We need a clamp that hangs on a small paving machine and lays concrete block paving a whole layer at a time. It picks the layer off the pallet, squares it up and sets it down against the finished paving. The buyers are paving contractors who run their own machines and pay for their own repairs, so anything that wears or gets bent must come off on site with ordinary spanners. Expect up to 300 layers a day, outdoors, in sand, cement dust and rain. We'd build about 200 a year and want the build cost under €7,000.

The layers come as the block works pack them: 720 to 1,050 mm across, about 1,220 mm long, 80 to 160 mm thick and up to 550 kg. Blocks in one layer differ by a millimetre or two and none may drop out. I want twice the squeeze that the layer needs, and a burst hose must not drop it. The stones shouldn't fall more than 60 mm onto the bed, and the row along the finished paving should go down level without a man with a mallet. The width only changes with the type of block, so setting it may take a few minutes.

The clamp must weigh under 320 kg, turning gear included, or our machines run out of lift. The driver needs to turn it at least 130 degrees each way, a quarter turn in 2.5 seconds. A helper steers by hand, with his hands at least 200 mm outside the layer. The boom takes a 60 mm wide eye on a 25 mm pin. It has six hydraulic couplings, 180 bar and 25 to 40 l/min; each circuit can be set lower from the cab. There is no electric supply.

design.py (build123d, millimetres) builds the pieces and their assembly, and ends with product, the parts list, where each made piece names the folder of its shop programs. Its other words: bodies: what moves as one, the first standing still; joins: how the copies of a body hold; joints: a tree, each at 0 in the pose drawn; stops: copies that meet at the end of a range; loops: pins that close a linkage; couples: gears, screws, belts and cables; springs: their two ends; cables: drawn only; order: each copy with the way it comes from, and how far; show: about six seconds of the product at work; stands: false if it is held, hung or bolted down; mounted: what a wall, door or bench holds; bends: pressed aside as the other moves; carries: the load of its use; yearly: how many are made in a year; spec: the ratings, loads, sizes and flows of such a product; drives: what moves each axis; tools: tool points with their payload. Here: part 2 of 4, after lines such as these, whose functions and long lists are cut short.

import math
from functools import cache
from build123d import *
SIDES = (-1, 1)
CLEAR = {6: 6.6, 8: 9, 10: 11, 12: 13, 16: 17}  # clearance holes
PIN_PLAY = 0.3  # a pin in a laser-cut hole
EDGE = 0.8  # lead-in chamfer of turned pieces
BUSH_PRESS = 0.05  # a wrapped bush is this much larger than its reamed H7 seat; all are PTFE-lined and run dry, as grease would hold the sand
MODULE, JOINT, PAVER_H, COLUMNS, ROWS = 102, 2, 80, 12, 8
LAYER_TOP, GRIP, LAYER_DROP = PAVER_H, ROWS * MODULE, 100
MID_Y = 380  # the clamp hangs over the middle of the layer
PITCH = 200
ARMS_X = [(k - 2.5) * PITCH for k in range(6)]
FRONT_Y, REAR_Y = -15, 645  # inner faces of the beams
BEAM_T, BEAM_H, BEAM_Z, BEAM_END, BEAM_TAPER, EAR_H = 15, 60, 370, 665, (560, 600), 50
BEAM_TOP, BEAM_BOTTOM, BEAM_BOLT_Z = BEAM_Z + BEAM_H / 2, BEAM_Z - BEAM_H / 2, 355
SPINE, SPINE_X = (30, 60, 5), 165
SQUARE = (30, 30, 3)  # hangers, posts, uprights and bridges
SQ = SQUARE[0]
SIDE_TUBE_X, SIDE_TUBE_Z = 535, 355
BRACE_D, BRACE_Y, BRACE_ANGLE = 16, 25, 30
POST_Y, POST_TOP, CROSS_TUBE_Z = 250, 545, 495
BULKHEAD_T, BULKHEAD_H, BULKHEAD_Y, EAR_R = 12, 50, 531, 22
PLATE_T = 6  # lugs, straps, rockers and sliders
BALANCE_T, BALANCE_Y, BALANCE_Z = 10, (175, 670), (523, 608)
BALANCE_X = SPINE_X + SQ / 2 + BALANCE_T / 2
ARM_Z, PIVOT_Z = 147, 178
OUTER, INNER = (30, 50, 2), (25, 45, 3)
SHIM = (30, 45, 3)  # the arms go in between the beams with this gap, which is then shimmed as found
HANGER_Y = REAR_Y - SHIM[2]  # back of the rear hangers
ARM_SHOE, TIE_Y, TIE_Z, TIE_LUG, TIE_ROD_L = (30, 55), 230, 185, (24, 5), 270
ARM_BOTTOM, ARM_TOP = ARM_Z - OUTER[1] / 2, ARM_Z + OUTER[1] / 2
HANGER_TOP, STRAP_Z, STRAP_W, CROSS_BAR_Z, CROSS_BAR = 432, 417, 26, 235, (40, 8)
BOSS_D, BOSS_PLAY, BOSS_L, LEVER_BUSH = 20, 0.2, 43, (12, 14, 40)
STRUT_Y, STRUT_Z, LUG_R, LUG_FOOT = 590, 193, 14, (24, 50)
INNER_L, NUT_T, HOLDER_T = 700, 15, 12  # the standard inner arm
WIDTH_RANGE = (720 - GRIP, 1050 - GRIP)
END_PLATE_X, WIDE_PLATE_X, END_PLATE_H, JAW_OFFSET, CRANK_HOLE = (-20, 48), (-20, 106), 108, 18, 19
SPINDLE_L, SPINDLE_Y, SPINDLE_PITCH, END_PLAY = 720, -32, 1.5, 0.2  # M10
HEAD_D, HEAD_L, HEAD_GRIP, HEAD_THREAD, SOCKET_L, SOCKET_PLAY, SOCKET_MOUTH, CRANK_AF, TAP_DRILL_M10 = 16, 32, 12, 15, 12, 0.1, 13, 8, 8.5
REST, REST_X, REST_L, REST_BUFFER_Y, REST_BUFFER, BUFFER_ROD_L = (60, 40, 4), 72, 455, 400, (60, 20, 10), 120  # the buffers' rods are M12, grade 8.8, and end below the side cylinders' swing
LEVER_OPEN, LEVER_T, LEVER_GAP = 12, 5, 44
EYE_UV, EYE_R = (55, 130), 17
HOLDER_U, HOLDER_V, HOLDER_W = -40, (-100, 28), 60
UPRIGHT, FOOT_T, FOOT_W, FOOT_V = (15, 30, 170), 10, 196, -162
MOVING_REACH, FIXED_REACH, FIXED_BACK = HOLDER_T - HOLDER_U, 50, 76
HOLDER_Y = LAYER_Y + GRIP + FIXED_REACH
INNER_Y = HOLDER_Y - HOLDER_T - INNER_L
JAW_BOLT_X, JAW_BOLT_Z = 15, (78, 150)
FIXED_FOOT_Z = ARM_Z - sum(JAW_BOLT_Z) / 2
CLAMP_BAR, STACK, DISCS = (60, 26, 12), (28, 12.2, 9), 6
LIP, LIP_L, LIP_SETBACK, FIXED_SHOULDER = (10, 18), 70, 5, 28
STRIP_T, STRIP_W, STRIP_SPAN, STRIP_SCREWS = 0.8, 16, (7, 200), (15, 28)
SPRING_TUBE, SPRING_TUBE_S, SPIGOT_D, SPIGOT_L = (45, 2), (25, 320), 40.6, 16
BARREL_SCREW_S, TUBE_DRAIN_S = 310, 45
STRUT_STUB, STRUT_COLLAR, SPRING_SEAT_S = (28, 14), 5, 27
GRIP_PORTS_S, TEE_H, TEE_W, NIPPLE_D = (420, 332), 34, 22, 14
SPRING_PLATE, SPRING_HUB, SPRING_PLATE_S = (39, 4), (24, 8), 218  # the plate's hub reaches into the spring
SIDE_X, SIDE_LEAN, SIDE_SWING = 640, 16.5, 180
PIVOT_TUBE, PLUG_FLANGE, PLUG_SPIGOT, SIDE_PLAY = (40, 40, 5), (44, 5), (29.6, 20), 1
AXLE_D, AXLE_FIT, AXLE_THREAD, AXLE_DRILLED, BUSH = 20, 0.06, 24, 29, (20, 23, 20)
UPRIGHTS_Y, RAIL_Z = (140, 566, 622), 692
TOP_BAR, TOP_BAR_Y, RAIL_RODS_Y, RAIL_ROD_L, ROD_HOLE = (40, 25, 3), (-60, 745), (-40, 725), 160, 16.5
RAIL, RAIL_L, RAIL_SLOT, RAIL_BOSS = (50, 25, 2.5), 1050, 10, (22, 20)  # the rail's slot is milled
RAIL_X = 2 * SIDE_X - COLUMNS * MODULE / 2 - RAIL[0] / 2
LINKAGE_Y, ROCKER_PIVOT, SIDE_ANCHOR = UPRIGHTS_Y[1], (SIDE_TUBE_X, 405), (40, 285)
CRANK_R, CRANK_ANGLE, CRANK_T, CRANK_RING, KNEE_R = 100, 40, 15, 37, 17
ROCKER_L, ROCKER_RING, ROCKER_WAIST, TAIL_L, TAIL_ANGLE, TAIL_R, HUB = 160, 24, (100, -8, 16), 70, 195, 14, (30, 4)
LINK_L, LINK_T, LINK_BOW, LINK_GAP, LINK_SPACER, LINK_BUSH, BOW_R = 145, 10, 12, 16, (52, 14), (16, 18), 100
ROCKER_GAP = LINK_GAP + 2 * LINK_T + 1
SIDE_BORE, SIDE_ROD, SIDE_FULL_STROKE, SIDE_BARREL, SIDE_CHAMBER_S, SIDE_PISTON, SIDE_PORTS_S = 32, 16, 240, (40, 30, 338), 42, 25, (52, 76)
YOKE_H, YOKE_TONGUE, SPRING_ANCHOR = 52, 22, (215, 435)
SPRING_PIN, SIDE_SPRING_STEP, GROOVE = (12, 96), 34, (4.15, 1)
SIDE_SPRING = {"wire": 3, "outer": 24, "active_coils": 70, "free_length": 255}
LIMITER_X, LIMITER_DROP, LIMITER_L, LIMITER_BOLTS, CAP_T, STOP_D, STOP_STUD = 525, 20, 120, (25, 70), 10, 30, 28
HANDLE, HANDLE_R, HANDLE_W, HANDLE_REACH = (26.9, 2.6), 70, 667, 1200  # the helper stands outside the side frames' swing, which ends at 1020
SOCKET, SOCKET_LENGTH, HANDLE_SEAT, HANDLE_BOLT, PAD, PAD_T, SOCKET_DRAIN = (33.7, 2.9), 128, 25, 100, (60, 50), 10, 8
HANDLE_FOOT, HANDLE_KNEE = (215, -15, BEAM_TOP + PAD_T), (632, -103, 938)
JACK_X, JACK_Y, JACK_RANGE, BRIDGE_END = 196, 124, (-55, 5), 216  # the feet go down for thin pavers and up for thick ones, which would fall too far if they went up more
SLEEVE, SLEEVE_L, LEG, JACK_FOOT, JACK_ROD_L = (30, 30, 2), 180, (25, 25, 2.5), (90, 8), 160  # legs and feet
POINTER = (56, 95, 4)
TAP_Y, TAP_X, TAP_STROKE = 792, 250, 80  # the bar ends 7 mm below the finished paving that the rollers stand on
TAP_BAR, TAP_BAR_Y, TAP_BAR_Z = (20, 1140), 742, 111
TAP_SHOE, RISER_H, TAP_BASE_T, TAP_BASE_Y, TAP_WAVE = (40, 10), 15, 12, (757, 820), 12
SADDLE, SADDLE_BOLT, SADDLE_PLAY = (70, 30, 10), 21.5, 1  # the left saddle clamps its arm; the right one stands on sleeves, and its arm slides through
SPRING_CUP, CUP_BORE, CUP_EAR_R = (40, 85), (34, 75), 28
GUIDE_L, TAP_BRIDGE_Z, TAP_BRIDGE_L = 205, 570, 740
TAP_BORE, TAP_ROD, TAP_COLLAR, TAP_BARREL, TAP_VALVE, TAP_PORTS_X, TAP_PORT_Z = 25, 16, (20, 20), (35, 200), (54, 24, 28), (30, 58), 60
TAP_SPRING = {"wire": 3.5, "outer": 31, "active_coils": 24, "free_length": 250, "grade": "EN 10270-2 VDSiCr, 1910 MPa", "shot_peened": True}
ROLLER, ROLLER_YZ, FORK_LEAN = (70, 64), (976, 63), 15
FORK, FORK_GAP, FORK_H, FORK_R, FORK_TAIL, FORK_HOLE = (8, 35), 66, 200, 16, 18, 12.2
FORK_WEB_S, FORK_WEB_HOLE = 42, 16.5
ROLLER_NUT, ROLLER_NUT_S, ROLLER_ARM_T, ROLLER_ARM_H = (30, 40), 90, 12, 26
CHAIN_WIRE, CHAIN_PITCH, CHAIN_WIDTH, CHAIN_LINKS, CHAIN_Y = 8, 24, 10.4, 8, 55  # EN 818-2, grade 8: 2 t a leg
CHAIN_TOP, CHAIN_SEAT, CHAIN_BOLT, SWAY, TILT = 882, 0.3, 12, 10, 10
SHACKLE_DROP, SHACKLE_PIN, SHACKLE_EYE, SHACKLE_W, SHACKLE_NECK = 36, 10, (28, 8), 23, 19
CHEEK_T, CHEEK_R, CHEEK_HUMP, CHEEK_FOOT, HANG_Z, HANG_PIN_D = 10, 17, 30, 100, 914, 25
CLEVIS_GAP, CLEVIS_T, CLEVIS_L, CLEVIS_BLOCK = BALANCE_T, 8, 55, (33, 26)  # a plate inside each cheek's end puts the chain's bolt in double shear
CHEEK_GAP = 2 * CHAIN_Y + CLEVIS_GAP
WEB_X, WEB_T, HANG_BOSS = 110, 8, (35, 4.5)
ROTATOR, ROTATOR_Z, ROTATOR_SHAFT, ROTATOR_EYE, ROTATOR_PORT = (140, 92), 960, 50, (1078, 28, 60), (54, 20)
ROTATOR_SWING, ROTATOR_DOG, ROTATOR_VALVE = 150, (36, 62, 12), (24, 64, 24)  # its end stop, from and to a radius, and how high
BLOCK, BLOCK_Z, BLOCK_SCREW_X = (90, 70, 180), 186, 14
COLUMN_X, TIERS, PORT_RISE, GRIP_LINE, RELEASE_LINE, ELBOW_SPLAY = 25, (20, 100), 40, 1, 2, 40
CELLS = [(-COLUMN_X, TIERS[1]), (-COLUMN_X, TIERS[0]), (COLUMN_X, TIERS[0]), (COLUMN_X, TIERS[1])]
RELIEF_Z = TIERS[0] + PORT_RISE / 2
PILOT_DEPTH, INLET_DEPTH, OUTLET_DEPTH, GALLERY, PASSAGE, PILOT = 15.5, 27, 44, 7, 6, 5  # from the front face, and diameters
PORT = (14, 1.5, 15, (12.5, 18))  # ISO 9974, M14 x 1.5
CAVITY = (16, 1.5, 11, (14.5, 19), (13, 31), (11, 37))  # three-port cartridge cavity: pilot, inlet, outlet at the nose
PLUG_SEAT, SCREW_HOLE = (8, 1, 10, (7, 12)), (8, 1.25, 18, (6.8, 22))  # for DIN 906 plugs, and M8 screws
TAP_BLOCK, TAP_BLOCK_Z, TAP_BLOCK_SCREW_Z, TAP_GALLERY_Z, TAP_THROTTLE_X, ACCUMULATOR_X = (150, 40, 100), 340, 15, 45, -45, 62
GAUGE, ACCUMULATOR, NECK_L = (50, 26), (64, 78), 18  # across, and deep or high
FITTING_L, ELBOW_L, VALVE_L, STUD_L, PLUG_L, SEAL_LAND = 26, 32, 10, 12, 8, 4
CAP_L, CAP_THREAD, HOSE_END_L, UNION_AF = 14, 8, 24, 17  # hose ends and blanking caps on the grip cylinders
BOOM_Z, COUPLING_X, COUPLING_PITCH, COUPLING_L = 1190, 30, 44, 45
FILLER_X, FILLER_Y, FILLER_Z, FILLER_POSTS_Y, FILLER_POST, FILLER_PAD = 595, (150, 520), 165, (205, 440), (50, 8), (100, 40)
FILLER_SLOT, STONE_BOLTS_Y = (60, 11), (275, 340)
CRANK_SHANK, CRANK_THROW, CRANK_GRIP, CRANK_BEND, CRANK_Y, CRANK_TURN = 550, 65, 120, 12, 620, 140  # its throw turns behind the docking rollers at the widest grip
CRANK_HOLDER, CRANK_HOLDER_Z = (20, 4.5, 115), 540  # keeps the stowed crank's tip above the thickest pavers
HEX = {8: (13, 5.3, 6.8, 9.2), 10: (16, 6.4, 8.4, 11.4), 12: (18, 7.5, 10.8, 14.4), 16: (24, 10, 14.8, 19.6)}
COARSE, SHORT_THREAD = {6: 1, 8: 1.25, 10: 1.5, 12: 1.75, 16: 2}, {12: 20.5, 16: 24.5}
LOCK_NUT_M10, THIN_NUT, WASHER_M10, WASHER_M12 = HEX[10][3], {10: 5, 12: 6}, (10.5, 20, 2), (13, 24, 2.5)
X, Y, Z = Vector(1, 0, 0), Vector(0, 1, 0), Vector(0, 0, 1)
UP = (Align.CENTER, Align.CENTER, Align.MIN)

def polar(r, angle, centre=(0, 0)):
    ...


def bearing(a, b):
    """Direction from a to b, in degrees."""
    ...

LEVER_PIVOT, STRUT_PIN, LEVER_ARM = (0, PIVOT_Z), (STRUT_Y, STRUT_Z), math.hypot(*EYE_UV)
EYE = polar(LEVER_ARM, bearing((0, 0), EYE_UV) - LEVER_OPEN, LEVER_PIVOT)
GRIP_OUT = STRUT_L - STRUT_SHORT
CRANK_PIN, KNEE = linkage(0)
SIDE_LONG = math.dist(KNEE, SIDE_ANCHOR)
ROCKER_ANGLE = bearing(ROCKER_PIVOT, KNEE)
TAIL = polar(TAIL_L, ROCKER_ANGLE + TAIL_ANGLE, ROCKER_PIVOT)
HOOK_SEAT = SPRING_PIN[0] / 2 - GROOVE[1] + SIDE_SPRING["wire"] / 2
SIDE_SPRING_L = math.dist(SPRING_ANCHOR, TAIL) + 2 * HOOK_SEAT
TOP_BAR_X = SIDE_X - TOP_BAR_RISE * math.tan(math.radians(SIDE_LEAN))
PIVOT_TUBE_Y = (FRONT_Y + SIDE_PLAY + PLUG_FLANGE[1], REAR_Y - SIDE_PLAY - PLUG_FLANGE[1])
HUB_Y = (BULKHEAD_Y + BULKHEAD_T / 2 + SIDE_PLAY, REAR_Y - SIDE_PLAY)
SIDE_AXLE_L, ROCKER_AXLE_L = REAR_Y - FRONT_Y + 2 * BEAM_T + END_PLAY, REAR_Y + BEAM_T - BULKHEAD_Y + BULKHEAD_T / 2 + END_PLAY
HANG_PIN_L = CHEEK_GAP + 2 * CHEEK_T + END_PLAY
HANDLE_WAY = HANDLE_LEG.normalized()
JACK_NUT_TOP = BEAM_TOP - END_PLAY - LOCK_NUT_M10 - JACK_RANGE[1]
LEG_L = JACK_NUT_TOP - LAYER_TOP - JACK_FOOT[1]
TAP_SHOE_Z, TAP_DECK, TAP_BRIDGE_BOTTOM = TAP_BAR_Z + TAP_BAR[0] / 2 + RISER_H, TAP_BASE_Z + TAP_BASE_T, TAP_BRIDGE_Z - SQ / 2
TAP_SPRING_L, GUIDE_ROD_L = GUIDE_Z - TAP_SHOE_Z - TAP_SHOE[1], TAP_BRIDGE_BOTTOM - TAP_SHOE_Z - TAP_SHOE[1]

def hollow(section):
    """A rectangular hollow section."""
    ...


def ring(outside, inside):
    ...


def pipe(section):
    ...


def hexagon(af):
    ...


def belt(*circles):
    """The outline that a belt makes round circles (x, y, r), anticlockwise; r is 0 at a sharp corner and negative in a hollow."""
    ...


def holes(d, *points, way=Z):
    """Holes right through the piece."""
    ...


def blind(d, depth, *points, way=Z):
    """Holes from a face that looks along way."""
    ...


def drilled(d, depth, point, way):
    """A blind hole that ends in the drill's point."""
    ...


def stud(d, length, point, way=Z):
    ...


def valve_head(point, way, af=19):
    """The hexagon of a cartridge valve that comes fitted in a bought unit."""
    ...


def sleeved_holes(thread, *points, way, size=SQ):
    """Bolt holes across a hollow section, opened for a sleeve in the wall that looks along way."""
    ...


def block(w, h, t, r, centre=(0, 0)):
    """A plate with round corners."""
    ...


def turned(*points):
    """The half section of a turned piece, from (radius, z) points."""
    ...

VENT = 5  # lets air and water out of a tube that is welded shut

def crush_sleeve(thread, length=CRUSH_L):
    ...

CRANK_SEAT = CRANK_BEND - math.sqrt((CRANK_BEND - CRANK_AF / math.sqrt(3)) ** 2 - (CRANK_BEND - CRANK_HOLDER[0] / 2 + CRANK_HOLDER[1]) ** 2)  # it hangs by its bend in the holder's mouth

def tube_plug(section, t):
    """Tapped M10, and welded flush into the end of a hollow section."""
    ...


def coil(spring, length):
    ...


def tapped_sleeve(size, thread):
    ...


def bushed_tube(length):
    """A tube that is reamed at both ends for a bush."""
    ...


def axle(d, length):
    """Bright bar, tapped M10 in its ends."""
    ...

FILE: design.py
@cache
def make_side_spring():
    wire = SIDE_SPRING["wire"]
    hook = SIDE_SPRING["outer"] - wire
    with BuildPart() as p:
        with BuildSketch(Plane.XZ):
            with Locations((0, SIDE_SPRING_L / 2)):
                SlotOverall(SIDE_SPRING_L, hook, rotation=90)
                SlotOverall(SIDE_SPRING_L - 0.9 * wire, hook - 0.9 * wire, rotation=90, mode=Mode.SUBTRACT)
        extrude(amount=wire / 2, both=True)
        with Locations((0, 0, hook)):
            add(coil(SIDE_SPRING, SIDE_SPRING_L - 2 * hook))
    return p.part


@cache
def make_side_cylinder_barrel():
    d, start, end = SIDE_BARREL
    with BuildPart() as p:
        stud(d, end - start, (0, 0, start))
        chamfer(p.edges().filter_by(GeomType.CIRCLE), 2)
        stud(2 * KNEE_R, SQ - 1, ((1 - SQ) / 2, 0, 0), X)
        stud(SIDE_ROD + 8, start, (0, 0, 0))
        for s in SIDE_PORTS_S:
            stud(NIPPLE_D, d, (0, 0, s), Y)
        stud(8, end - 20 - SIDE_PORTS_S[1], (0, d / 2 + 6, SIDE_PORTS_S[1]))  # pipe to the rod end
        stud(NIPPLE_D, d / 2 + 12, (0, 0, end - 20), Y)
        holes(16, (0, 0), way=X)
        blind(SIDE_BORE, SIDE_FULL_STROKE + SIDE_PISTON, (0, 0, SIDE_CHAMBER_S), way=-Z)
        blind(SIDE_ROD + 0.1, end - SIDE_CHAMBER_S - 1, (0, 0, end))
    return p.part


@cache
def make_side_cylinder_rod():
    piston, neck = SIDE_CHAMBER_S + SIDE_FULL_STROKE, SIDE_LONG - 2 * KNEE_R
    with BuildPart() as p:
        stud(SIDE_BORE - 0.1, SIDE_PISTON, (0, 0, piston))
        stud(SIDE_ROD, neck - piston, (0, 0, piston))
        with Locations((0, 0, neck)):
            Box(CRANK_T, SIDE_ROD + 4, 2 * KNEE_R, align=UP)
        stud(2 * KNEE_R, CRANK_T, (-CRANK_T / 2, 0, SIDE_LONG), X)
        holes(16, (0, 0, SIDE_LONG), way=X)
    return p.part


@cache
def make_limiter_tube():
    with BuildPart() as p:
        extrude(hollow(SQUARE), LIMITER_L)
        sleeved_holes(10, *[(0, 0, s) for s in LIMITER_BOLTS], way=-X)
        holes(VENT, (0, 0, LIMITER_L - CAP_T - VENT), way=Y)
    return p.part


@cache
def make_limiter_cap():
    return tube_plug(SQUARE, CAP_T)


# ---- Height jacks and filler bar

@cache
def make_jack_bridge():
    with BuildPart() as p:
        extrude(hollow(SQUARE), BRIDGE_END, both=True)
        sleeved_holes(10, *[(0, 0, s * SPINE_X) for s in SIDES], way=-X)
        holes(WASHER_M10[0], *[(0, 0, s * JACK_X) for s in SIDES], way=X)
    return p.part


@cache
def make_jack_sleeve():
    with BuildPart() as p:
        extrude(hollow(SLEEVE), SLEEVE_L)
    return p.part


@cache
def make_jack_leg():
    with BuildPart() as p:
        extrude(hollow(LEG), LEG_L)
    return p.part


@cache
def make_jack_nut():
    return tube_plug(LEG, CAP_T)


@cache
def make_jack_foot():
    with BuildPart() as p:
        extrude(ring(JACK_FOOT[0], CRANK_HOLE), JACK_FOOT[1])
    return p.part


@cache
def make_pointer():
    """Shows the driver the middle of the clamp."""
    w, length, t = POINTER
    with BuildPart() as p:
        extrude(belt((w / 2 - 3, -3, 3), (3 - w / 2, -3, 3), (3 - w / 2, w / 3 - length, 3), (0, 3 - length, 3), (w / 2 - 3, w / 3 - length, 3)), t)
    return p.part


@cache
def make_filler_tube():
    with BuildPart() as p:
        extrude(hollow(SQUARE), FILLER_Y[1] - FILLER_Y[0])
        sleeved_holes(10, *[(0, 0, y - FILLER_Y[0]) for y in STONE_BOLTS_Y], way=-Y)
    return p.part


FILLER_POST_H = BEAM_BOTTOM - PLATE_T - FILLER_Z - SQ / 2


@cache
def make_filler_post():
    with BuildPart() as p:
        block(FILLER_POST[0], FILLER_POST_H, FILLER_POST[1], 2)
        with BuildSketch():
            with Locations((0, FILLER_SLOT[0] - FILLER_POST_H / 2)):
                SlotOverall(*FILLER_SLOT, rotation=90)
        extrude(amount=FILLER_POST[1], mode=Mode.SUBTRACT)
    return p.part


@cache
def make_filler_pad():
    with BuildPart() as p:
        block(*FILLER_PAD, PLATE_T, 5, ((FILLER_PAD[0] - SQ) / 2, 0))
        holes(CLEAR[10], (0, 0))
    return p.part


# ---- Tap-down

TAP_ARM_X = PITCH / 2
SADDLE_BOLTS_X = [s * TAP_ARM_X + t * SADDLE_BOLT for s in SIDES for t in SIDES]


@cache
def make_tap_down_base():
    """Its rear edge is waved to keep clear of the middle jaws' bolts."""
    front, rear = (y - TAP_Y for y in TAP_BASE_Y)
    half = [(TAP_X - 40, front + 20, 20), (TAP_X, 0, CUP_EAR_R), (TAP_X - 70, rear - TAP_WAVE + 40, -40), (TAP_ARM_X, rear - 30, 30), (TAP_ARM_X / 2, rear - TAP_WAVE / 2 + 40, -40)]
    with BuildPart() as p:
        extrude(belt(*half, (0, rear - 30, 30), *[(-x, y, r) for x, y, r in half[::-1]]), TAP_BASE_T)
        holes(SPRING_CUP[0] + PIN_PLAY, *[(s * TAP_X, 0) for s in SIDES])
        holes(CLEAR[10], (0, 0), *[(x, 0) for x in SADDLE_BOLTS_X])
    return p.part


@cache
def make_saddle():
    with BuildPart() as p:
        block(*SADDLE, 4)
        holes(CLEAR[10], *[(s * SADDLE_BOLT, 0) for s in SIDES])
    return p.part


@cache
def make_saddle_sleeve():
    return crush_sleeve(10, INNER[1] + SADDLE_PLAY)


CUP_SEAT = HUB[0] + PIN_PLAY


@cache
def make_spring_cup():
    """Lifts the guide tube off the base, to give the spring its length."""
    with BuildPart() as p:
        Cylinder(SPRING_CUP[0] / 2, SPRING_CUP[1], align=UP)
        chamfer(p.edges().filter_by(GeomType.CIRCLE), EDGE)
        holes(CUP_SEAT, (0, 0))
        blind(*CUP_BORE, (0, 0), way=-Z)
    return p.part


@cache
def make_guide_tube():
    return bushed_tube(GUIDE_L)


@cache
def make_guide_rod():
    return axle(AXLE_D, GUIDE_ROD_L)


@cache
def make_tap_down_shoe():
    """The play in its bolt hole lets the guide rod find its bushes."""
    w, t = TAP_SHOE
    reach = TAP_Y - TAP_BAR_Y
    with BuildPart() as p:
        block(w, reach + w, t, 8, (0, -reach / 2))
        holes(CLEAR[10], (0, 0))
    return p.part


@cache
def make_shoe_riser():
    """Keeps the shoe above the fixed jaws when the bar is down."""
    with BuildPart() as p:
        Box(*UPRIGHT[:2], RISER_H, align=UP)
    return p.part


@cache
def make_tap_down_bar():
    with BuildPart() as p:
        Cylinder(TAP_BAR[0] / 2, TAP_BAR[1])
    return p.part


@cache
def make_tap_down_bridge():
    with BuildPart() as p:
        extrude(hollow(SQUARE), TAP_BRIDGE_L / 2, both=True)
        sleeved_holes(10, *[(0, 0, x) for x in (-TAP_X, 0, TAP_X)], way=-X)
    return p.part


@cache
def make_tap_down_spring():
    return coil(TAP_SPRING, TAP_SPRING_L)


TAP_CHAMBER = TAP_BARREL[1] - 30  # the plunger's collar stands against the gland when the bar is up


@cache
def make_tap_down_cylinder_barrel():
    """A pilot-operated check valve at its foot keeps the bar up until the release line has pressure, whatever hose fails."""
    (d, length), valve_z = TAP_BARREL, TAP_PORT_Z - FITTING_L - TAP_VALVE[2] / 2
    with BuildPart() as p:
        Cylinder(d / 2, length, align=UP)
        chamfer(p.edges().filter_by(GeomType.CIRCLE), 1.5)
        with Locations((TAP_BORE / 2 + TAP_VALVE[0] / 2, 0, valve_z)):
            Box(*TAP_VALVE)
        valve_head((sum(TAP_PORTS_X) / 2, -TAP_VALVE[1] / 2, valve_z), -Y)
        for x in TAP_PORTS_X:
            stud(NIPPLE_D, FITTING_L, (x, 0, TAP_PORT_Z - FITTING_L))
        blind(TAP_BORE, TAP_STROKE + TAP_COLLAR[1], (0, 0, TAP_CHAMBER))
        blind(TAP_ROD + 0.1, length - TAP_CHAMBER + 1, (0, 0, length))
        blind(10, 20, (0, 0), way=-Z)
    return p.part


@cache
def make_tap_down_cylinder_rod():
    """A plunger: oil passes round its stop collar and lifts on the rod's section only, so the springs beat the return line's back pressure."""
    top = TAP_BRIDGE_BOTTOM - TAP_DECK
    with BuildPart() as p:
        stud(*TAP_COLLAR, (0, 0, TAP_CHAMBER), -Z)
        stud(TAP_ROD, top - TAP_CHAMBER, (0, 0, TAP_CHAMBER))
        blind(10, AXLE_THREAD, (0, 0, top))
    return p.part


# ---- Docking rollers

@cache
def make_roller_arm():
    """Curves back from the end plate to the side of the tapped sleeve."""
    lean = 90 + FORK_LEAN
    middle = polar(ROLLER_NUT[0] / 2, lean + 90, polar(ROLLER_NUT_S + ROLLER_NUT[1] / 2, lean, ROLLER_YZ))
    low, high = (polar(s * ROLLER_ARM_H / 2, lean, middle) for s in SIDES)
    with BuildPart() as p:
        extrude(belt((HOLDER_Y, ARM_Z - 40, 0), (HOLDER_Y + 70, ARM_Z - 45, -50), (*low, 0), (*high, 0), (HOLDER_Y + 55, ARM_Z - 15, 50), (HOLDER_Y, ARM_Z + 15, 0)), ROLLER_ARM_T)
    return p.part


@cache
def make_roller_sleeve():
    return tapped_sleeve(ROLLER_NUT, 16)


FORK_PATH = [(s * (FORK_GAP + FORK[0]) / 2, 0, z) for s, z in ((-1, -FORK_TAIL), (-1, FORK_H - FORK[0] / 2), (1, FORK_H - FORK[0] / 2), (1, -FORK_TAIL))]


@cache
def make_roller_fork():
    with BuildPart() as p:
        with BuildLine() as path:
            FilletPolyline(*FORK_PATH, radius=FORK_R)
        with BuildSketch(Plane(FORK_PATH[0])):
            Rectangle(*FORK)
        sweep(path=path.wire())
        holes(FORK_HOLE, (0, 0), way=X)
        blind(CLEAR[16], 2 * FORK[0], (0, 0, FORK_H))
    return p.part


@cache
def make_fork_web():
    """Steadies the fork on the tip of its setting screw."""
    with BuildPart() as p:
        block(FORK_GAP, FORK[1], FORK[0], 1)
        holes(FORK_WEB_HOLE, (0, 0))
    return p.part


ROLLER_EDGE, ROLLER_BORE = 3, 12.5  # leaves the polyamide room to swell


@cache
def make_docking_roller():
    with BuildPart() as p:
        Cylinder(ROLLER[0] / 2, ROLLER[1])
        chamfer(p.edges().filter_by(GeomType.CIRCLE), ROLLER_EDGE)
        holes(ROLLER_BORE, (0, 0))
    return p.part


# ---- Suspension

@cache
def make_crossbeam_cheek():
    top = CHAIN_TOP + CHEEK_R
    with BuildPart() as p:
        extrude(belt((-BALANCE_X, CHAIN_TOP, CHEEK_R), (BALANCE_X, CHAIN_TOP, CHEEK_R), (CHEEK_FOOT, top + 80, -80), (0, HANG_Z, CHEEK_HUMP), (-CHEEK_FOOT, top + 80, -80)), CHEEK_T)
        holes(HANG_PIN_D + PIN_PLAY, (0, HANG_Z))
        holes(CHAIN_BOLT + PIN_PLAY, *[(s * BALANCE_X, CHAIN_TOP) for s in SIDES])
    return p.part


@cache
def make_crossbeam_web():
    with BuildPart() as p:
        block(CHEEK_GAP, 2 * CHEEK_R - 4, WEB_T, 1)
    return p.part


@cache
def make_clevis_block():
    with BuildPart() as p:
        block(*CLEVIS_BLOCK, CLEVIS_GAP, 2, (CLEVIS_BLOCK[0] / 2 - CLEVIS_L, 0))
    return p.part


@cache
def make_clevis_plate():
    half = CLEVIS_BLOCK[1] / 2 - 2
    with BuildPart() as p:
        extrude(belt((2 - CLEVIS_L, -half, 2), (0, 0, CHEEK_R), (2 - CLEVIS_L, half, 2)), CLEVIS_T)
        holes(CHAIN_BOLT + PIN_PLAY, (0, 0))
    return p.part


HANG_BOSS_L = (CHEEK_GAP - ROTATOR_SHAFT) / 2 - SIDE_PLAY


@cache
def make_hanger_boss():
    with BuildPart() as p:
        extrude(pipe(HANG_BOSS), HANG_BOSS_L)
    return p.part


@cache
def make_hanger_pin():
    return axle(HANG_PIN_D, HANG_PIN_L)


@cache
def make_chain_shackle():
    """A forged eye for the bolt, and across it a fork whose pin carries the chain's end link."""
    (d, t), jaw, floor = SHACKLE_EYE, SHACKLE_PIN - 0.5, CHAIN_WIDTH / 2 + CHAIN_WIRE + 1
    with BuildPart() as p:
        stud(d, t, (0, -t / 2, 0), Y)
        with BuildSketch(Plane.YZ):
            add(belt((t / 2, 0, 0), (-t / 2, 0, 0), (-t / 2, -SHACKLE_NECK, 0), (0, -SHACKLE_DROP, jaw), (t / 2, -SHACKLE_NECK, 0)))
        extrude(amount=SHACKLE_W / 2, both=True)
        with Locations((0, 0, -SHACKLE_DROP)):
            Box(CHAIN_WIRE + 1, 2 * floor, 2 * floor, mode=Mode.SUBTRACT)
        stud(SHACKLE_PIN, SHACKLE_W + 2, (-SHACKLE_W / 2 - 1, 0, -SHACKLE_DROP), X)
        holes(CHAIN_BOLT + PIN_PLAY, (0, 0), way=Y)
    return p.part


@cache
def make_chain():
    step, straight = CHAIN_PITCH - CHAIN_SEAT, CHAIN_PITCH - CHAIN_WIDTH
    with BuildSketch(Plane.YZ) as path:
        SlotCenterToCenter(straight, CHAIN_WIDTH + CHAIN_WIRE, rotation=90)
    with BuildPart() as link:
        with BuildSketch(Plane(path.sketch.wire() @ 0, z_dir=path.sketch.wire() % 0)):
            Circle(CHAIN_WIRE / 2)
        sweep(path=path.sketch.wire())
    with BuildPart() as p:
        with Locations(*[Pos(0, 0, -straight / 2 - k * step) * Rot(0, 0, 90 * k) for k in range(CHAIN_LINKS)]):
            add(link.part)
        for k in range(1, CHAIN_LINKS):
            stud(CHAIN_WIRE / 2, CHAIN_WIRE, (0, 0, (CHAIN_WIDTH - CHAIN_WIRE) / 2 - k * step))
    return p.part


def rotator_stop(middle, inside, top):
    """Lug and dog each take half of the arc that the swing leaves over."""
    _, r, h = ROTATOR_DOG
    arc = 180 - ROTATOR_SWING
    revolve(Rot(0, 0, middle - arc / 2) * turned((inside, -h), (r, -h), (r, top), (inside, top)), Axis.Z, arc)


@cache
def make_rotator_housing():
    """The valve on its ports holds a flow control and a cross-port relief for each way; the lug under it is the end stop."""
    (d, h), (eye_z, eye_r, eye_w) = ROTATOR, ROTATOR_EYE
    with BuildPart() as p:
        Cylinder(d / 2, h, align=UP)
        chamfer(p.edges().filter_by(GeomType.CIRCLE), 6)
        with BuildSketch(Plane.XZ):
            add(belt((-eye_r - 12, h - 1, 0), (eye_r + 12, h - 1, 0), (0, eye_z - ROTATOR_Z, eye_r)))
        extrude(amount=eye_w / 2, both=True)
        holes(HANG_PIN_D, (0, 0, eye_z - ROTATOR_Z), way=Y)
        with Locations((ROTATOR_PORT[0], 0, h - 6)):
            Box(ROTATOR_VALVE[0], ROTATOR_VALVE[1], ROTATOR_VALVE[2] + 6, align=UP)
        for s in SIDES:
            stud(NIPPLE_D, NECK_L, (ROTATOR_PORT[0], s * ROTATOR_PORT[1], h + ROTATOR_VALVE[2]))
            valve_head((ROTATOR_PORT[0], s * ROTATOR_VALVE[1] / 2, h + ROTATOR_VALVE[2] / 2), Y * s, 13)
        rotator_stop(180, ROTATOR_DOG[0], 0)
        blind(ROTATOR_SHAFT + 0.1, h - 20, (0, 0), way=-Z)
        blind(d - 40, h - 45, (0, 0, 15), way=-Z)
    return p.part


@cache
def make_rotator_shaft():
    (d, h), eye = ROTATOR, HANG_Z - ROTATOR_Z
    with BuildPart() as p:
        stud(ROTATOR_SHAFT, h - 21 - eye + HANG_PIN_D, (0, 0, eye - HANG_PIN_D))
        chamfer(p.edges().sort_by(Axis.Z)[0], 3)
        stud(d - 40.1, h - 45.1, (0, 0, 15.05))
        rotator_stop(0, ROTATOR_SHAFT / 2 - 1, -1)
        holes(HANG_PIN_D + PIN_PLAY, (0, 0, eye), way=Y)
    return p.part


# ---- Hydraulics

def cell_bores(k):
    """Bores are (kind, mouth, the way their face looks, passage that runs on). Oil comes in above the valve, runs down to its side, and leaves by its nose for two outlets.
    The galleries are drilled from the nearer end of the block; in the lower tier the outlet gallery is also the port for the tap-down."""
    (x, low), front = CELLS[k], -BLOCK[1] / 2
    high = low + PORT_RISE
    end, way, depth, last = (0, -Z, high + 1, PORT) if low == TIERS[0] else (BLOCK[2], Z, BLOCK[2] - low + 1, PLUG_SEAT)
    return [(CAVITY, (x, front, low), -Y, (PASSAGE, OUTLET_DEPTH)), (PORT, (x, front, high), -Y, (PASSAGE, INLET_DEPTH)),
            *[(PORT, (x, -front, z), Y, (PASSAGE, BLOCK[1] - OUTLET_DEPTH)) for z in (low, high)],
            (PLUG_SEAT, (x, front + INLET_DEPTH, end), way, (GALLERY, depth)), (last, (x, front + OUTLET_DEPTH, end), way, (GALLERY, depth))]


def cross_bores():
    """Pressure in the release line opens the grip line's load-holding valve. The relief valve lets oil from behind that valve into the release line."""
    half, front, z = BLOCK[0] / 2, -BLOCK[1] / 2, TIERS[0]
    return [(PLUG_SEAT, (-half, front + PILOT_DEPTH, z), -X, (PILOT, half)), (PLUG_SEAT, (0, front, z), -Y, (PASSAGE, INLET_DEPTH)), (PLUG_SEAT, (half, front + INLET_DEPTH, z), X, (PILOT, half)),
            (CAVITY, (0, front, RELIEF_Z), -Y, (PASSAGE, OUTLET_DEPTH)),
            (PLUG_SEAT, (-half, front + OUTLET_DEPTH, RELIEF_Z), -X, (PASSAGE, half)), (PLUG_SEAT, (half, front + INLET_DEPTH, RELIEF_Z), X, (PASSAGE, half))]


def tap_block_bores():
    """The grip line comes in from below, and a cross gallery takes it to the gauge, the accumulator and the tap-down's throttle."""
    half, top = TAP_BLOCK[0] / 2, TAP_BLOCK[2]
    down = (PASSAGE, top - TAP_GALLERY_Z)
    return [(CAVITY, (TAP_THROTTLE_X, 0, top), Z, down), (PORT, (0, 0, 0), -Z, (PASSAGE, TAP_GALLERY_Z + 1)), (PORT, (-half, 0, top - INLET_DEPTH), -X, (PASSAGE, half + TAP_THROTTLE_X)),
            *[(PORT, (x, 0, top), Z, down) for x in (0, ACCUMULATOR_X)], *[(PLUG_SEAT, (s * half, 0, TAP_GALLERY_Z), X * s, (GALLERY, half + 1)) for s in SIDES],
            *[(SCREW_HOLE, (s * BLOCK_SCREW_X, TAP_BLOCK[1] / 2, TAP_BLOCK_SCREW_Z), Y, None) for s in SIDES]]


BLOCK_BORES = [bore for k in range(4) for bore in cell_bores(k)] + cross_bores() + [(SCREW_HOLE, (s * BLOCK_SCREW_X, -BLOCK[1] / 2, BEAM_BOLT_Z - BLOCK_Z), -Y, None) for s in SIDES]
TAP_BLOCK_BORES = tap_block_bores()


def valve_block(size, bores):
    with BuildPart() as p:
        Box(*size, align=UP)
        for (d, _, depth, *steps), mouth, way, passage in bores:
            blind(d, depth, mouth, way=way)
            for d, depth in dict(filter(None, [*steps, passage])).items():
                drilled(d, depth, mouth, way)
    return p.part


@cache
def make_main_valve_block():
    return valve_block(BLOCK, BLOCK_BORES)


@cache
def make_tap_down_valve_block():
    return valve_block(TAP_BLOCK, TAP_BLOCK_BORES)


@cache
def make_straight_fitting():
    with BuildPart() as p:
        stud(PORT[0], STUD_L, (0, 0), -Z)
        extrude(hexagon(19), 8)
        stud(NIPPLE_D, FITTING_L, (0, 0))
        holes(PASSAGE, (0, 0))
    return p.part


@cache
def make_elbow_fitting():
    with BuildPart() as p:
        stud(PORT[0], STUD_L, (0, 0), -Z)
        extrude(hexagon(19), 8)
        stud(NIPPLE_D + 2, ELBOW_L + NIPPLE_D / 2 + 1, (0, 0))
        stud(NIPPLE_D, FITTING_L, (0, 0, ELBOW_L), X)
        blind(PASSAGE, STUD_L + ELBOW_L + 4, (0, 0, -STUD_L), way=-Z)
        blind(PASSAGE - 1, FITTING_L, (FITTING_L, 0, ELBOW_L), way=X)
    return p.part


@cache
def make_cartridge_valve(shut=False):
    steps = CAVITY[3:]
    nose = steps[-1][1] - 1
    with BuildPart() as p:
        stud(CAVITY[0], PLUG_L, (0, 0), -Z)
        extrude(hexagon(19), VALVE_L - 3)
        stud(8, VALVE_L, (0, 0))
        stud(steps[-1][0] - 1, nose, (0, 0), -Z)
        for (_, shoulder), (d, _) in zip(steps, steps[1:]):
            stud(d, SEAL_LAND, (0, 0, -shoulder), -Z)
        blind(PASSAGE, SEAL_LAND if shut else nose - INLET_DEPTH + PASSAGE / 2, (0, 0, -nose), way=-Z)
        holes(PASSAGE - 1, (0, 0, -INLET_DEPTH), way=X)
    return p.part


@cache
def make_gallery_plug():
    with BuildPart() as p:
        stud(PLUG_SEAT[0], PLUG_L, (0, 0), -Z)
        extrude(hexagon(4), -PLUG_L / 2, mode=Mode.SUBTRACT)
    return p.part


def port_neck():
    stud(PORT[0], STUD_L, (0, 0), -Z)
    extrude(hexagon(19), NECK_L - 6)
    stud(PORT[0], NECK_L + 2, (0, 0))


@cache
def make_pressure_gauge():
    """Its dial looks at the driver."""
    d, depth = GAUGE
    with BuildPart() as p:
        stud(d, depth, (0, -depth / 2, NECK_L + d / 2), Y)
        chamfer(p.edges().filter_by(GeomType.CIRCLE), 1.5)
        blind(d - 8, 1.5, (0, depth / 2, NECK_L + d / 2), way=Y)
        port_neck()
    return p.part


@cache
def make_accumulator():
    d, h = ACCUMULATOR
    with BuildPart() as p:
        stud(d, h, (0, 0, NECK_L))
        fillet(p.edges().filter_by(GeomType.CIRCLE), 0.35 * d)
        stud(PORT[0], 6, (0, 0, NECK_L + h))
        port_neck()
    return p.part


@cache
def make_blanking_cap():
    with BuildPart() as p:
        extrude(hexagon(UNION_AF), CAP_L)
        blind(NIPPLE_D, CAP_THREAD, (0, 0), way=-Z)
    return p.part


@cache
def make_hose_end():
    """Union nut and crimped ferrule, for an ISO 8434-1 cone."""
    with BuildPart() as p:
        extrude(hexagon(UNION_AF), CAP_THREAD + 3)
        stud(NIPPLE_D, HOSE_END_L, (0, 0))
        blind(NIPPLE_D, CAP_THREAD, (0, 0), way=-Z)
        holes(PASSAGE, (0, 0))
    return p.part


@cache
def make_hose_coupling():
    with BuildPart() as p:
        stud(NIPPLE_D + 2, COUPLING_L, (0, 0))
        extrude(hexagon(17).moved(Pos(0, 0, 14)), 8)
        holes(PASSAGE, (0, 0))
    return p.part


# ---- Standard parts

@cache
def hex_bolt(d, length, plain_shank=False):
    af, head = HEX[d][:2]
    with BuildPart() as p:
        extrude(hexagon(af), head)
        revolve(turned((0, 0), (af * 0.6, 0), (af * 0.6, head - af * 0.08), (af / 2, head), (0, head)), Axis.Z, mode=Mode.INTERSECT)
        smooth = length - SHORT_THREAD[d] if plain_shank else 0
        if smooth:
            stud(d - 0.1, smooth, (0, 0), -Z)
        stud(d, length - smooth, (0, 0, -smooth), -Z)
        chamfer(p.edges().sort_by(Axis.Z)[0], 0.6)
    return p.part


@cache
def nut(d, lock=True):
    af, _, height, overall = HEX[d]
    with BuildPart() as p:
        extrude(hexagon(af), height)
        if lock:
            with Locations((0, 0, height)):
                Cone(0.47 * af, 0.4 * af, overall - height, align=UP)
        holes(d, (0, 0))
    return p.part


@cache
def thin_nut(d):
    with BuildPart() as p:
        extrude(hexagon(HEX[d][0]), THIN_NUT[d])
        holes(d, (0, 0))
    return p.part


@cache
def cap_screw(d, length):
    with BuildPart() as p:
        Cylinder({6: 10, 8: 13}[d] / 2, d, align=UP)
        chamfer(p.edges().sort_by(Axis.Z)[-1], d / 10)
        extrude(hexagon({6: 5, 8: 6}[d]).moved(Pos(0, 0, d)), -0.55 * d, mode=Mode.SUBTRACT)
        stud(d, length, (0, 0), -Z)
    return p.part


@cache
def button_screw(length):
    with BuildPart() as p:
        revolve(turned((0, -length), (3, -length), (3, 0), (5.25, 0), (5.25, 0.5), (4.3, 2), (2.4, 3.3), (0, 3.3)), Axis.Z)
        extrude(hexagon(4).moved(Pos(0, 0, 3.3)), -2, mode=Mode.SUBTRACT)
    return p.part


@cache
def rod(d, length):
    with BuildPart() as p:
        stud(d, length, (0, 0), -Z)
        chamfer(p.edges().filter_by(GeomType.CIRCLE), 0.6)
    return p.part


@cache
def sleeve(inside, outside, length):
    """Washers and plain bushes."""
    with BuildPart() as p:
        extrude(ring(outside, inside), length)
    return p.part


def bush(inside, seat, length):
    return sleeve(inside + AXLE_FIT, seat + BUSH_PRESS, length)


@cache
def make_disc_spring_stack():
    """Two nested packs of three, drawn flat at 25 N m: 12 kN a bolt, which holds a fixed jaw to 2.6 kN m where grip and load pry with 0.85."""
    d, bore, h = STACK
    rim = [point for k in range(DISCS) for point in ((d / 2 - 0.8, k * h / DISCS), (d / 2, (k + 0.3) * h / DISCS), (d / 2, (k + 0.7) * h / DISCS))]
    with BuildPart() as p:
        revolve(turned((bore / 2, 0), *rim, (d / 2 - 0.8, h), (bore / 2, h)), Axis.Z)
    return p.part


@cache
def make_rest_buffer():
    d, h, depth = REST_BUFFER
    with BuildPart() as p:
        Cylinder(d / 2, h, align=UP)
        fillet(p.edges().sort_by(Axis.Z)[0], 4)
        blind(12, depth + 1, (0, 0, h))
    return p.part


@cache
def make_rubber_stop():
    with BuildPart() as p:
        Cylinder(STOP_D / 2, STOP_D, align=UP)
        fillet(p.edges().sort_by(Axis.Z)[-1], STOP_D / 2 - 0.01)
        stud(10, STOP_STUD, (0, 0), -Z)
    return p.part

@cache
def make_paver_layer():
    """Herringbone, filled with half pavers along the jaws and toothed at both sides. An edge paver that would end at a gap gets no grip, and is laid by hand."""
    pavers = []
    for i in range(COLUMNS):
        for j in range(-1, ROWS):
            if (i - j) % 4 == 0 and j >= 0 and i + 1 < COLUMNS:
                pavers.append((i, i + 2, j, j + 1))
            if (i - j) % 4 == 3 and (0 < i < COLUMNS - 1 or j == 0):
                pavers.append((i, i + 1, max(j, 0), min(j + 2, ROWS)))
    gap = lambda k, last: 0 if k in (0, last) else JOINT / 2
    with BuildPart() as p:
        with BuildSketch():
            for i0, i1, j0, j1 in pavers:
                with Locations((i0 * MODULE + gap(i0, COLUMNS), j0 * MODULE + gap(j0, ROWS))):
                    Rectangle((i1 - i0) * MODULE - gap(i0, COLUMNS) - gap(i1, COLUMNS), (j1 - j0) * MODULE - gap(j0, ROWS) - gap(j1, ROWS), align=(Align.MIN, Align.MIN))
        extrude(amount=PAVER_H)
        chamfer(p.edges().group_by(Axis.Z)[-1], 3)
        with BuildSketch() as nibs:
            for i0, i1, j0, j1 in pavers:
                with Locations((i0 * MODULE, j0 * MODULE)):
                    Rectangle((i1 - i0) * MODULE, (j1 - j0) * MODULE, align=(Align.MIN, Align.MIN))
            offset(amount=-2 * JOINT, kind=Kind.INTERSECTION)
        extrude(amount=PAVER_H - 8)
    return p.part


# ---- Where each copy stands

def aim(point, way, turn=None):
    """A place whose z runs along way, with its x as near to turn as may be."""
    way = Vector(way).normalized()
    turn = turn or (Y if abs(way.X) > 0.7 else X)
    return Plane(Vector(point), x_dir=turn - way * turn.dot(way), z_dir=way).location


def across(y, t, side=1):
    """For a plate drawn in x and z, centred on y; turned round for the left side."""
    return Pos(0, y, 0) * Rot(0, 0, 90 - 90 * side) * Rot(90, 0, 0) * Pos(0, 0, -t / 2)


def along(x, t):
    """For a plate drawn in y and z, centred on x."""
    return Plane.YZ.offset(x - t / 2).location


def lying(x, y, z):
    return aim((x, y, z), Y, X)


def crosswise(x, y, z):
    return aim((x, y, z), X, -Z)


def behind(places, grip):
    """The nuts of these bolts."""
    return [p * Pos(0, 0, -grip) * Rot(180, 0, 0) for p in places]


def sign(x):
    return 1 if x > 0 else -1


def saddle_foot(x):
    """Underside of the lower saddle on the side of x."""
    return ARM_Z - INNER[1] / 2 - SADDLE[2] - SADDLE_PLAY * (x > 0)


LEVERS = [Pos(x, 0, PIVOT_Z) * Rot(-LEVER_OPEN, 0, 0) for x in ARMS_X]
STRUTS = [aim((x, *STRUT_PIN), (0, EYE[0] - STRUT_Y, EYE[1] - STRUT_Z), X) for x in ARMS_X]
MOVING_JAWS = [p * Pos(0, HOLDER_U - HOLDER_T, FOOT_V) for p in LEVERS]
FIXED_JAWS = [Pos(x, HOLDER_Y, FIXED_FOOT_Z) * Rot(0, 0, 180) for x in ARMS_X]
JAWS = MOVING_JAWS + [p * Pos(-sign(x) * JAW_OFFSET, 0, 0) for p, x in zip(FIXED_JAWS, ARMS_X)]
ROLLER_ARMS, PLAIN_ARMS = (1, 4), (0, 2, 3, 5)
REST_AT = [ARMS_X[k] + sign(ARMS_X[k]) * REST_X for k in ROLLER_ARMS]
FORKS = [Pos(x, *ROLLER_YZ) * Rot(FORK_LEAN, 0, 0) for x in REST_AT]
LINKS = [[across(LINKAGE_Y + y, t, s) * Pos(*KNEE) * Rot(0, 0, bearing(KNEE, CRANK_PIN)) for y, t in ((-(LINK_GAP + LINK_T) / 2, LINK_T), ((LINK_GAP + LINK_T) / 2, LINK_T), (0, LINK_GAP))] for s in SIDES]
SIDE_CYLINDERS = [aim((s * SIDE_ANCHOR[0], LINKAGE_Y, SIDE_ANCHOR[1]), (s * (KNEE[0] - SIDE_ANCHOR[0]), 0, KNEE[1] - SIDE_ANCHOR[1]), Y * s) for s in SIDES]
LIMITERS = [aim((s * LIMITER_X, HANGER_Y - SQ / 2, CROSS_BAR_Z), Vector(s * polar(1, -LIMITER_DROP)[0], 0, polar(1, -LIMITER_DROP)[1]), Y) for s in SIDES]
SOCKETS = [aim((s * HANDLE_FOOT[0], HANDLE_FOOT[1] + y, HANDLE_FOOT[2]), (s * HANDLE_WAY.X, HANDLE_WAY.Y, HANDLE_WAY.Z), -Z) for s in SIDES for y in (0, HANDLE_W)]
PLUGS = [aim((s * SIDE_X, y, BEAM_Z), way) for s in SIDES for y, way in ((FRONT_Y + SIDE_PLAY, Y), (REAR_Y - SIDE_PLAY, -Y))]
AXLES = [(lying(s * SIDE_X, (FRONT_Y + REAR_Y) / 2, BEAM_Z), SIDE_AXLE_L) for s in SIDES]
AXLES += [(lying(s * ROCKER_PIVOT[0], REAR_Y + BEAM_T + (END_PLAY - ROCKER_AXLE_L) / 2, ROCKER_PIVOT[1]), ROCKER_AXLE_L) for s in SIDES]
AXLES += [(lying(0, MID_Y, HANG_Z), HANG_PIN_L)]
RAIL_RODS = [aim((s * (RAIL_X - RAIL[0] / 2), y, RAIL_Z), X * s) for s in SIDES for y in RAIL_RODS_Y]
MAIN_BLOCK_AT, TAP_BLOCK_AT = Vector(0, FRONT_Y + BLOCK[1] / 2, BLOCK_Z), Vector(0, REAR_Y - TAP_BLOCK[1] / 2, TAP_BLOCK_Z)
BORES = [(kind, centre + Vector(mouth), way) for centre, bores in ((MAIN_BLOCK_AT, BLOCK_BORES), (TAP_BLOCK_AT, TAP_BLOCK_BORES)) for kind, mouth, way, _ in bores]
PORTS, VALVES = [bore[1:] for bore in BORES if bore[0] == PORT], [aim(mouth, way, X if way.Z else Z) for kind, mouth, way in BORES if kind == CAVITY]
*TAP_FEEDS, TAP_INLET = (port for port in PORTS if port[1] == -Z)
GAUGE_PORT, ACCUMULATOR_PORT = (port for port in PORTS if port[1] == Z)
# The lower inlets lean outward, so that their hoses pass the upper ones.
INLET_TURNS = [Z.rotate(Axis.Y, sign(x) * ELBOW_SPLAY * (z == TIERS[0])) for x, z in CELLS]
TIES_X, TIE_W = [x + PITCH / 2 for x in ARMS_X[::2]], PITCH + OUTER[0] + 2 * TIE_LUG[1]
JACK_TOP = BEAM_TOP + SQ
LEVER_W, STRIP_Y = LEVER_GAP + 2 * LEVER_T, MOVING_REACH - LIP_SETBACK - LIP[0] - STRIP_T
# The grip cylinders are piped from one to the next, and the outer branches of the first and the last are capped.
TEES = [(k, s, z) for k in range(len(ARMS_X)) for s in SIDES for z in GRIP_PORTS_S]
TEE_ENDS = {"Blanking cap": TEES[:2] + TEES[-2:], "Hose end": TEES[2:-2]}

AT = {
    "Front beam": [across(FRONT_Y - BEAM_T / 2, BEAM_T)],
    "Rear beam": [across(REAR_Y + BEAM_T / 2, BEAM_T)],
    "Spine": [lying(s * SPINE_X, FRONT_Y, BEAM_Z) for s in SIDES],
    "Side tube": [lying(s * SIDE_TUBE_X, FRONT_Y, SIDE_TUBE_Z) for s in SIDES],
    "Bulkhead": [across(BULKHEAD_Y, BULKHEAD_T, s) for s in SIDES],
    "Diagonal brace": [aim((s * (SPINE_X + SQ / 2), BRACE_Y, BEAM_Z), (s * math.tan(math.radians(BRACE_ANGLE)), 1, 0), X * s) for s in SIDES],
    "Post": [Pos(s * SPINE_X, y, BEAM_TOP) for y in (POST_Y, LINKAGE_Y) for s in SIDES],
    "Cross tube": [crosswise(SQ / 2 - SPINE_X, POST_Y, CROSS_TUBE_Z)],
    "Yoke plate": [across(LINKAGE_Y + s * (SQ + PLATE_T) / 2, PLATE_T) for s in SIDES],
    "Spring pin": [lying(s * x, LINKAGE_Y, z) for x, z in (SPRING_ANCHOR, TAIL) for s in SIDES],
    "Balance plate": [along(s * BALANCE_X, BALANCE_T) for s in SIDES],
    "Socket pad": [Pos(p.position - Z * PAD_T) for p in SOCKETS],
    "Handle socket": SOCKETS,
    "Left handle": [Pos(SOCKETS[0].position)],
    "Right handle": [Pos(HANDLE_FOOT)],
    "Handle bolt": [p * aim((0, SOCKET[0] / 2, HANDLE_BOLT), Y) for p in SOCKETS],
    "Crank holder": [Pos(BALANCE_X + (BALANCE_T + CRANK_HOLDER[0]) / 2, CRANK_Y, CRANK_HOLDER_Z)],
    "Setting crank": [Pos(BALANCE_X + (BALANCE_T + CRANK_HOLDER[0]) / 2, CRANK_Y, CRANK_HOLDER_Z + CRANK_HOLDER[2] + CRANK_SEAT) * Rot(0, 0, CRANK_TURN)],

    "Outer tube": [lying(x, SQ / 2, ARM_Z) for x in ARMS_X],
    "Front hanger": [Pos(x, 0, ARM_BOTTOM) for x in ARMS_X],
    "Rear hanger": [Pos(x, HANGER_Y - SQ / 2, ARM_TOP) for x in ARMS_X],
    "Beam shim": [across(REAR_Y - SHIM[2] / 2, SHIM[2]) * Pos(x, BEAM_BOLT_Z) for x in ARMS_X],
    "Arm shoe": [Pos(x, 0, ARM_BOTTOM - PLATE_T) for x in ARMS_X],
    "Tie lug": [along(x + s * (TIE_W - TIE_LUG[1]) / 2, TIE_LUG[1]) * Pos(TIE_Y, TIE_Z) for x in TIES_X for s in SIDES],
    "Tie spacer": [crosswise(x - TIE_W / 2 + TIE_LUG[1], TIE_Y, TIE_Z) for x in TIES_X],
    "Tie rod": [crosswise(x + TIE_ROD_L / 2, TIE_Y, TIE_Z) for x in TIES_X],
    "Tie nut": [aim((x + s * TIE_W / 2, TIE_Y, TIE_Z), X * s) for x in TIES_X for s in SIDES],
    "Pivot boss": [crosswise(x - BOSS_L / 2, 0, PIVOT_Z) for x in ARMS_X],
    "Lever bush": [crosswise(x - LEVER_BUSH[2] / 2, 0, PIVOT_Z) for x in ARMS_X],
    "Strut lug": [along(x + s * (OUTER[0] + PLATE_T) / 2, PLATE_T) * Pos(*STRUT_PIN) for x in ARMS_X for s in SIDES],
    "Beam bolt": [aim((x, y, BEAM_BOLT_Z), way) for y, way in ((FRONT_Y - BEAM_T, -Y), (REAR_Y + BEAM_T, Y)) for x in ARMS_X],
    "Strap": [across(FRONT_Y - PLATE_T / 2, PLATE_T) * Pos(x + PITCH / 2, STRAP_Z) for x in ARMS_X[::2]],
    "Strap bolt": [aim((x, FRONT_Y - PLATE_T, STRAP_Z), -Y) for x in ARMS_X],
    "Cross bar": [across(HANGER_Y + CROSS_BAR[1] / 2, CROSS_BAR[1])],
    "Cross bar bolt": [aim((x, HANGER_Y - SQ, CROSS_BAR_Z), -Y) for x in ARMS_X],  # heads to the front, where the side linkage passes

    "Inner tube": [lying(ARMS_X[k], INNER_Y, ARM_Z) for k in PLAIN_ARMS],
    "Spindle nut": [lying(ARMS_X[k], INNER_Y, ARM_Z) for k in PLAIN_ARMS],
    "Inner bar": [lying(ARMS_X[k], INNER_Y, ARM_Z) for k in ROLLER_ARMS],
    "End plate": [Pos(ARMS_X[k], 0, ARM_Z) * across(HOLDER_Y - HOLDER_T / 2, HOLDER_T, sign(ARMS_X[k])) for k in PLAIN_ARMS],
    "Wide end plate": [Pos(ARMS_X[k], 0, ARM_Z) * across(HOLDER_Y - HOLDER_T / 2, HOLDER_T, sign(ARMS_X[k])) for k in ROLLER_ARMS],
    "Rest tube": [lying(x, HOLDER_Y - HOLDER_T - REST_L, ARM_Z) for x in REST_AT],
    "Rest buffer": [Pos(x, REST_BUFFER_Y, LAYER_TOP) for x in REST_AT],
    "Buffer rod": [Pos(x, REST_BUFFER_Y, LAYER_TOP + REST_BUFFER[1] - REST_BUFFER[2] + BUFFER_ROD_L) for x in REST_AT],
    "Buffer sleeve": [Pos(x, REST_BUFFER_Y, ARM_Z - REST[1] / 2 + REST[2]) for x in REST_AT],
    "Buffer nut": [aim((x, REST_BUFFER_Y, ARM_Z + s * REST[1] / 2), Z * s) for x in REST_AT for s in SIDES],
    "Width spindle": [lying(x, SPINDLE_Y + SPINDLE_L, ARM_Z) for x in ARMS_X],
    "Jack spindle": [Pos(s * JACK_X, JACK_Y, JACK_TOP + WASHER_M10[2] + HEAD_GRIP) for s in SIDES],
    "Spindle head": [lying(x, SPINDLE_Y + SPINDLE_L - HEAD_GRIP, ARM_Z) for x in ARMS_X] + [Pos(s * JACK_X, JACK_Y, JACK_TOP + WASHER_M10[2]) for s in SIDES],
    "Jam nut": [lying(x, SPINDLE_Y + SPINDLE_L - HEAD_GRIP - THIN_NUT[10], ARM_Z) for x in ARMS_X],
    "Stop nut": [lying(x, INNER_Y + NUT_T + WIDTH_RANGE[1], ARM_Z) for x in ARMS_X] + [aim((s * JACK_X, JACK_Y, JACK_NUT_TOP - CAP_T + JACK_RANGE[0]), -Z) for s in SIDES],
    "Collar nut": [lying(x, INNER_Y + WIDTH_RANGE[0] - LOCK_NUT_M10, ARM_Z) for x in ARMS_X] + [aim((s * JACK_X, JACK_Y, BEAM_TOP - END_PLAY), -Z) for s in SIDES],
    "Thrust washer": [aim((x, -SQ / 2 - END_PLAY, ARM_Z), -Y) for x in ARMS_X] + [Pos(s * JACK_X, JACK_Y, JACK_TOP) for s in SIDES],
    "Thrust nut": [aim((x, -SQ / 2 - END_PLAY - WASHER_M10[2], ARM_Z), -Y) for x in ARMS_X],

    "Jaw holder": [p * across(HOLDER_U - HOLDER_T / 2, HOLDER_T) for p in LEVERS],
    "Left lever plate": [p * along(-LEVER_GAP / 2, 0) for p in LEVERS],
    "Right lever plate": [p * along(LEVER_GAP / 2, 0) for p in LEVERS],
    "Lever stiffener": [p * along(s * (LEVER_W + PLATE_T) / 2, PLATE_T) for p in LEVERS for s in SIDES],
    "Lever bolt": [p * aim((sign(x) * (LEVER_W / 2 + PLATE_T), 0, 0), X * sign(x)) for p, x in zip(LEVERS, ARMS_X)],
    "Eye bolt": [p * aim((sign(x) * LEVER_W / 2, *EYE_UV), X * sign(x)) for p, x in zip(LEVERS, ARMS_X)],
    "Eye washer": [p * aim((-sign(x) * LEVER_W / 2, *EYE_UV), X * -sign(x)) for p, x in zip(LEVERS, ARMS_X)],
    "Strut bolt": [aim((x + sign(x) * (OUTER[0] / 2 + PLATE_T), *STRUT_PIN), X * sign(x)) for x in ARMS_X],
    "Moving jaw": MOVING_JAWS,
    "Fixed jaw": FIXED_JAWS,
    "Jaw lip": [p * along(0, 0) * Pos(MOVING_REACH - LIP_SETBACK - LIP[0] / 2, FOOT_T + LIP[1] / 2) for p in MOVING_JAWS],
    "Jaw upright": [p * Pos(0, -UPRIGHT[1] / 2, FOOT_T) for p in JAWS],
    "Clamp bar": [p * aim((0, -UPRIGHT[1], z), -Y) for p in JAWS for z in JAW_BOLT_Z],
    "Disc spring stack": [p * aim((s * JAW_BOLT_X, -UPRIGHT[1] - CLAMP_BAR[2], z), -Y) for p in JAWS for z in JAW_BOLT_Z for s in SIDES],
    "Linking strip": [p * aim((0, STRIP_Y, FOOT_T + LIP[1] / 2), Y) for p in MOVING_JAWS[:-1]],
    "Strip screw": [p * aim((x, STRIP_Y, FOOT_T + LIP[1] / 2), -Y) for p in MOVING_JAWS[:-1] for x in STRIP_SCREWS],

    "Strut foot": STRUTS,
    "Spring tube": [p * Pos(0, 0, SPRING_TUBE_S[0]) for p in STRUTS],
    "Grip spring": [p * Pos(0, 0, SPRING_SEAT_S) for p in STRUTS],
    "Spring plate": [p * Pos(0, 0, SPRING_PLATE_S + GRIP_OUT) for p in STRUTS],
    "Grip cylinder barrel": STRUTS,
    "Grip cylinder rod": STRUTS,
    "Barrel screw": [p * aim((s * SPRING_TUBE[0] / 2, 0, BARREL_SCREW_S), X * s) for p in STRUTS for s in SIDES],

    "Pivot tube": [Pos(s * SIDE_X, PIVOT_TUBE_Y[0], BEAM_Z) * Rot(0, -s * SIDE_LEAN, 0) * lying(0, 0, 0) for s in SIDES],
    "Pivot plug": PLUGS,
    "Side bush": PLUGS,
    "Side upright": [Pos(s * SIDE_X, y, BEAM_Z) * Rot(0, -s * SIDE_LEAN, 0) * Pos(0, 0, PIVOT_TUBE[1] / 2) * Rot(0, 0, 90 - 90 * s) for s in SIDES for y in UPRIGHTS_Y],
    "Top bar": [lying(s * TOP_BAR_X, TOP_BAR_Y[0], RAIL_Z) for s in SIDES],
    "Side crank": [across(LINKAGE_Y, CRANK_T, s) * Pos(SIDE_X, BEAM_Z) * Rot(0, 0, CRANK_ANGLE) for s in SIDES],
    "Pressing rail": [aim((s * RAIL_X, TOP_BAR_Y[0], RAIL_Z), Y, X * s) for s in SIDES],
    "Rail boss": behind(RAIL_RODS, 0),
    "Rail rod": [p * Pos(0, 0, -2) for p in RAIL_RODS],
    "Rail nut": [aim((s * (TOP_BAR_X + t * TOP_BAR[0] / 2), y, RAIL_Z), X * s * t) for s in SIDES for t in (1, -1) for y in RAIL_RODS_Y],
    "Side axle": [p for p, _ in AXLES[:2]],
    "Rocker axle": [p for p, _ in AXLES[2:4]],
    "Hanger pin": [AXLES[4][0]],
    "Keeper disc": [p * Rot(turn, 0, 0) * Pos(0, 0, length / 2) for p, length in AXLES for turn in (180, 0)],
    "Rocker hub": [lying(s * ROCKER_PIVOT[0], HUB_Y[0], ROCKER_PIVOT[1]) for s in SIDES],
    "Rocker bush": [aim((s * ROCKER_PIVOT[0], y, ROCKER_PIVOT[1]), way) for s in SIDES for y, way in zip(HUB_Y, (Y, -Y))],
    "Rocker plate": [across(LINKAGE_Y + t * (ROCKER_GAP + PLATE_T) / 2, PLATE_T, s) * Pos(*ROCKER_PIVOT) * Rot(0, 0, ROCKER_ANGLE) for s in SIDES for t in SIDES],
    "Link plate": [p for link in LINKS for p in link[:2]],
    "Crank bush": [lying(s * CRANK_PIN[0], LINKAGE_Y - CRANK_T / 2, CRANK_PIN[1]) for s in SIDES],
    "Link spacer": [link[2] * Pos(LINK_SPACER[0], -0.75 * LINK_BOW) for link in LINKS],
    "Side cylinder barrel": SIDE_CYLINDERS,
    "Side cylinder rod": SIDE_CYLINDERS,
    "Anchor bolt": [aim((s * SIDE_ANCHOR[0], LINKAGE_Y - SQ / 2 - PLATE_T, SIDE_ANCHOR[1]), -Y) for s in SIDES],
    "Knee bolt": [aim((s * KNEE[0], LINKAGE_Y + ROCKER_GAP / 2 + PLATE_T, KNEE[1]), Y) for s in SIDES],
    "Crank bolt": [aim((s * CRANK_PIN[0], LINKAGE_Y - LINK_GAP / 2 - LINK_T, CRANK_PIN[1]), -Y) for s in SIDES],
    "Side spring": [aim((s * SPRING_ANCHOR[0], LINKAGE_Y + k * SIDE_SPRING_STEP, SPRING_ANCHOR[1]), (s * (TAIL[0] - SPRING_ANCHOR[0]), 0, TAIL[1] - SPRING_ANCHOR[1]), Z) * Pos(0, 0, -HOOK_SEAT) for s in SIDES for k in (-1, 0, 1)],
    "Limiter tube": LIMITERS,
    "Limiter cap": [p * Pos(0, 0, LIMITER_L - CAP_T) for p in LIMITERS],
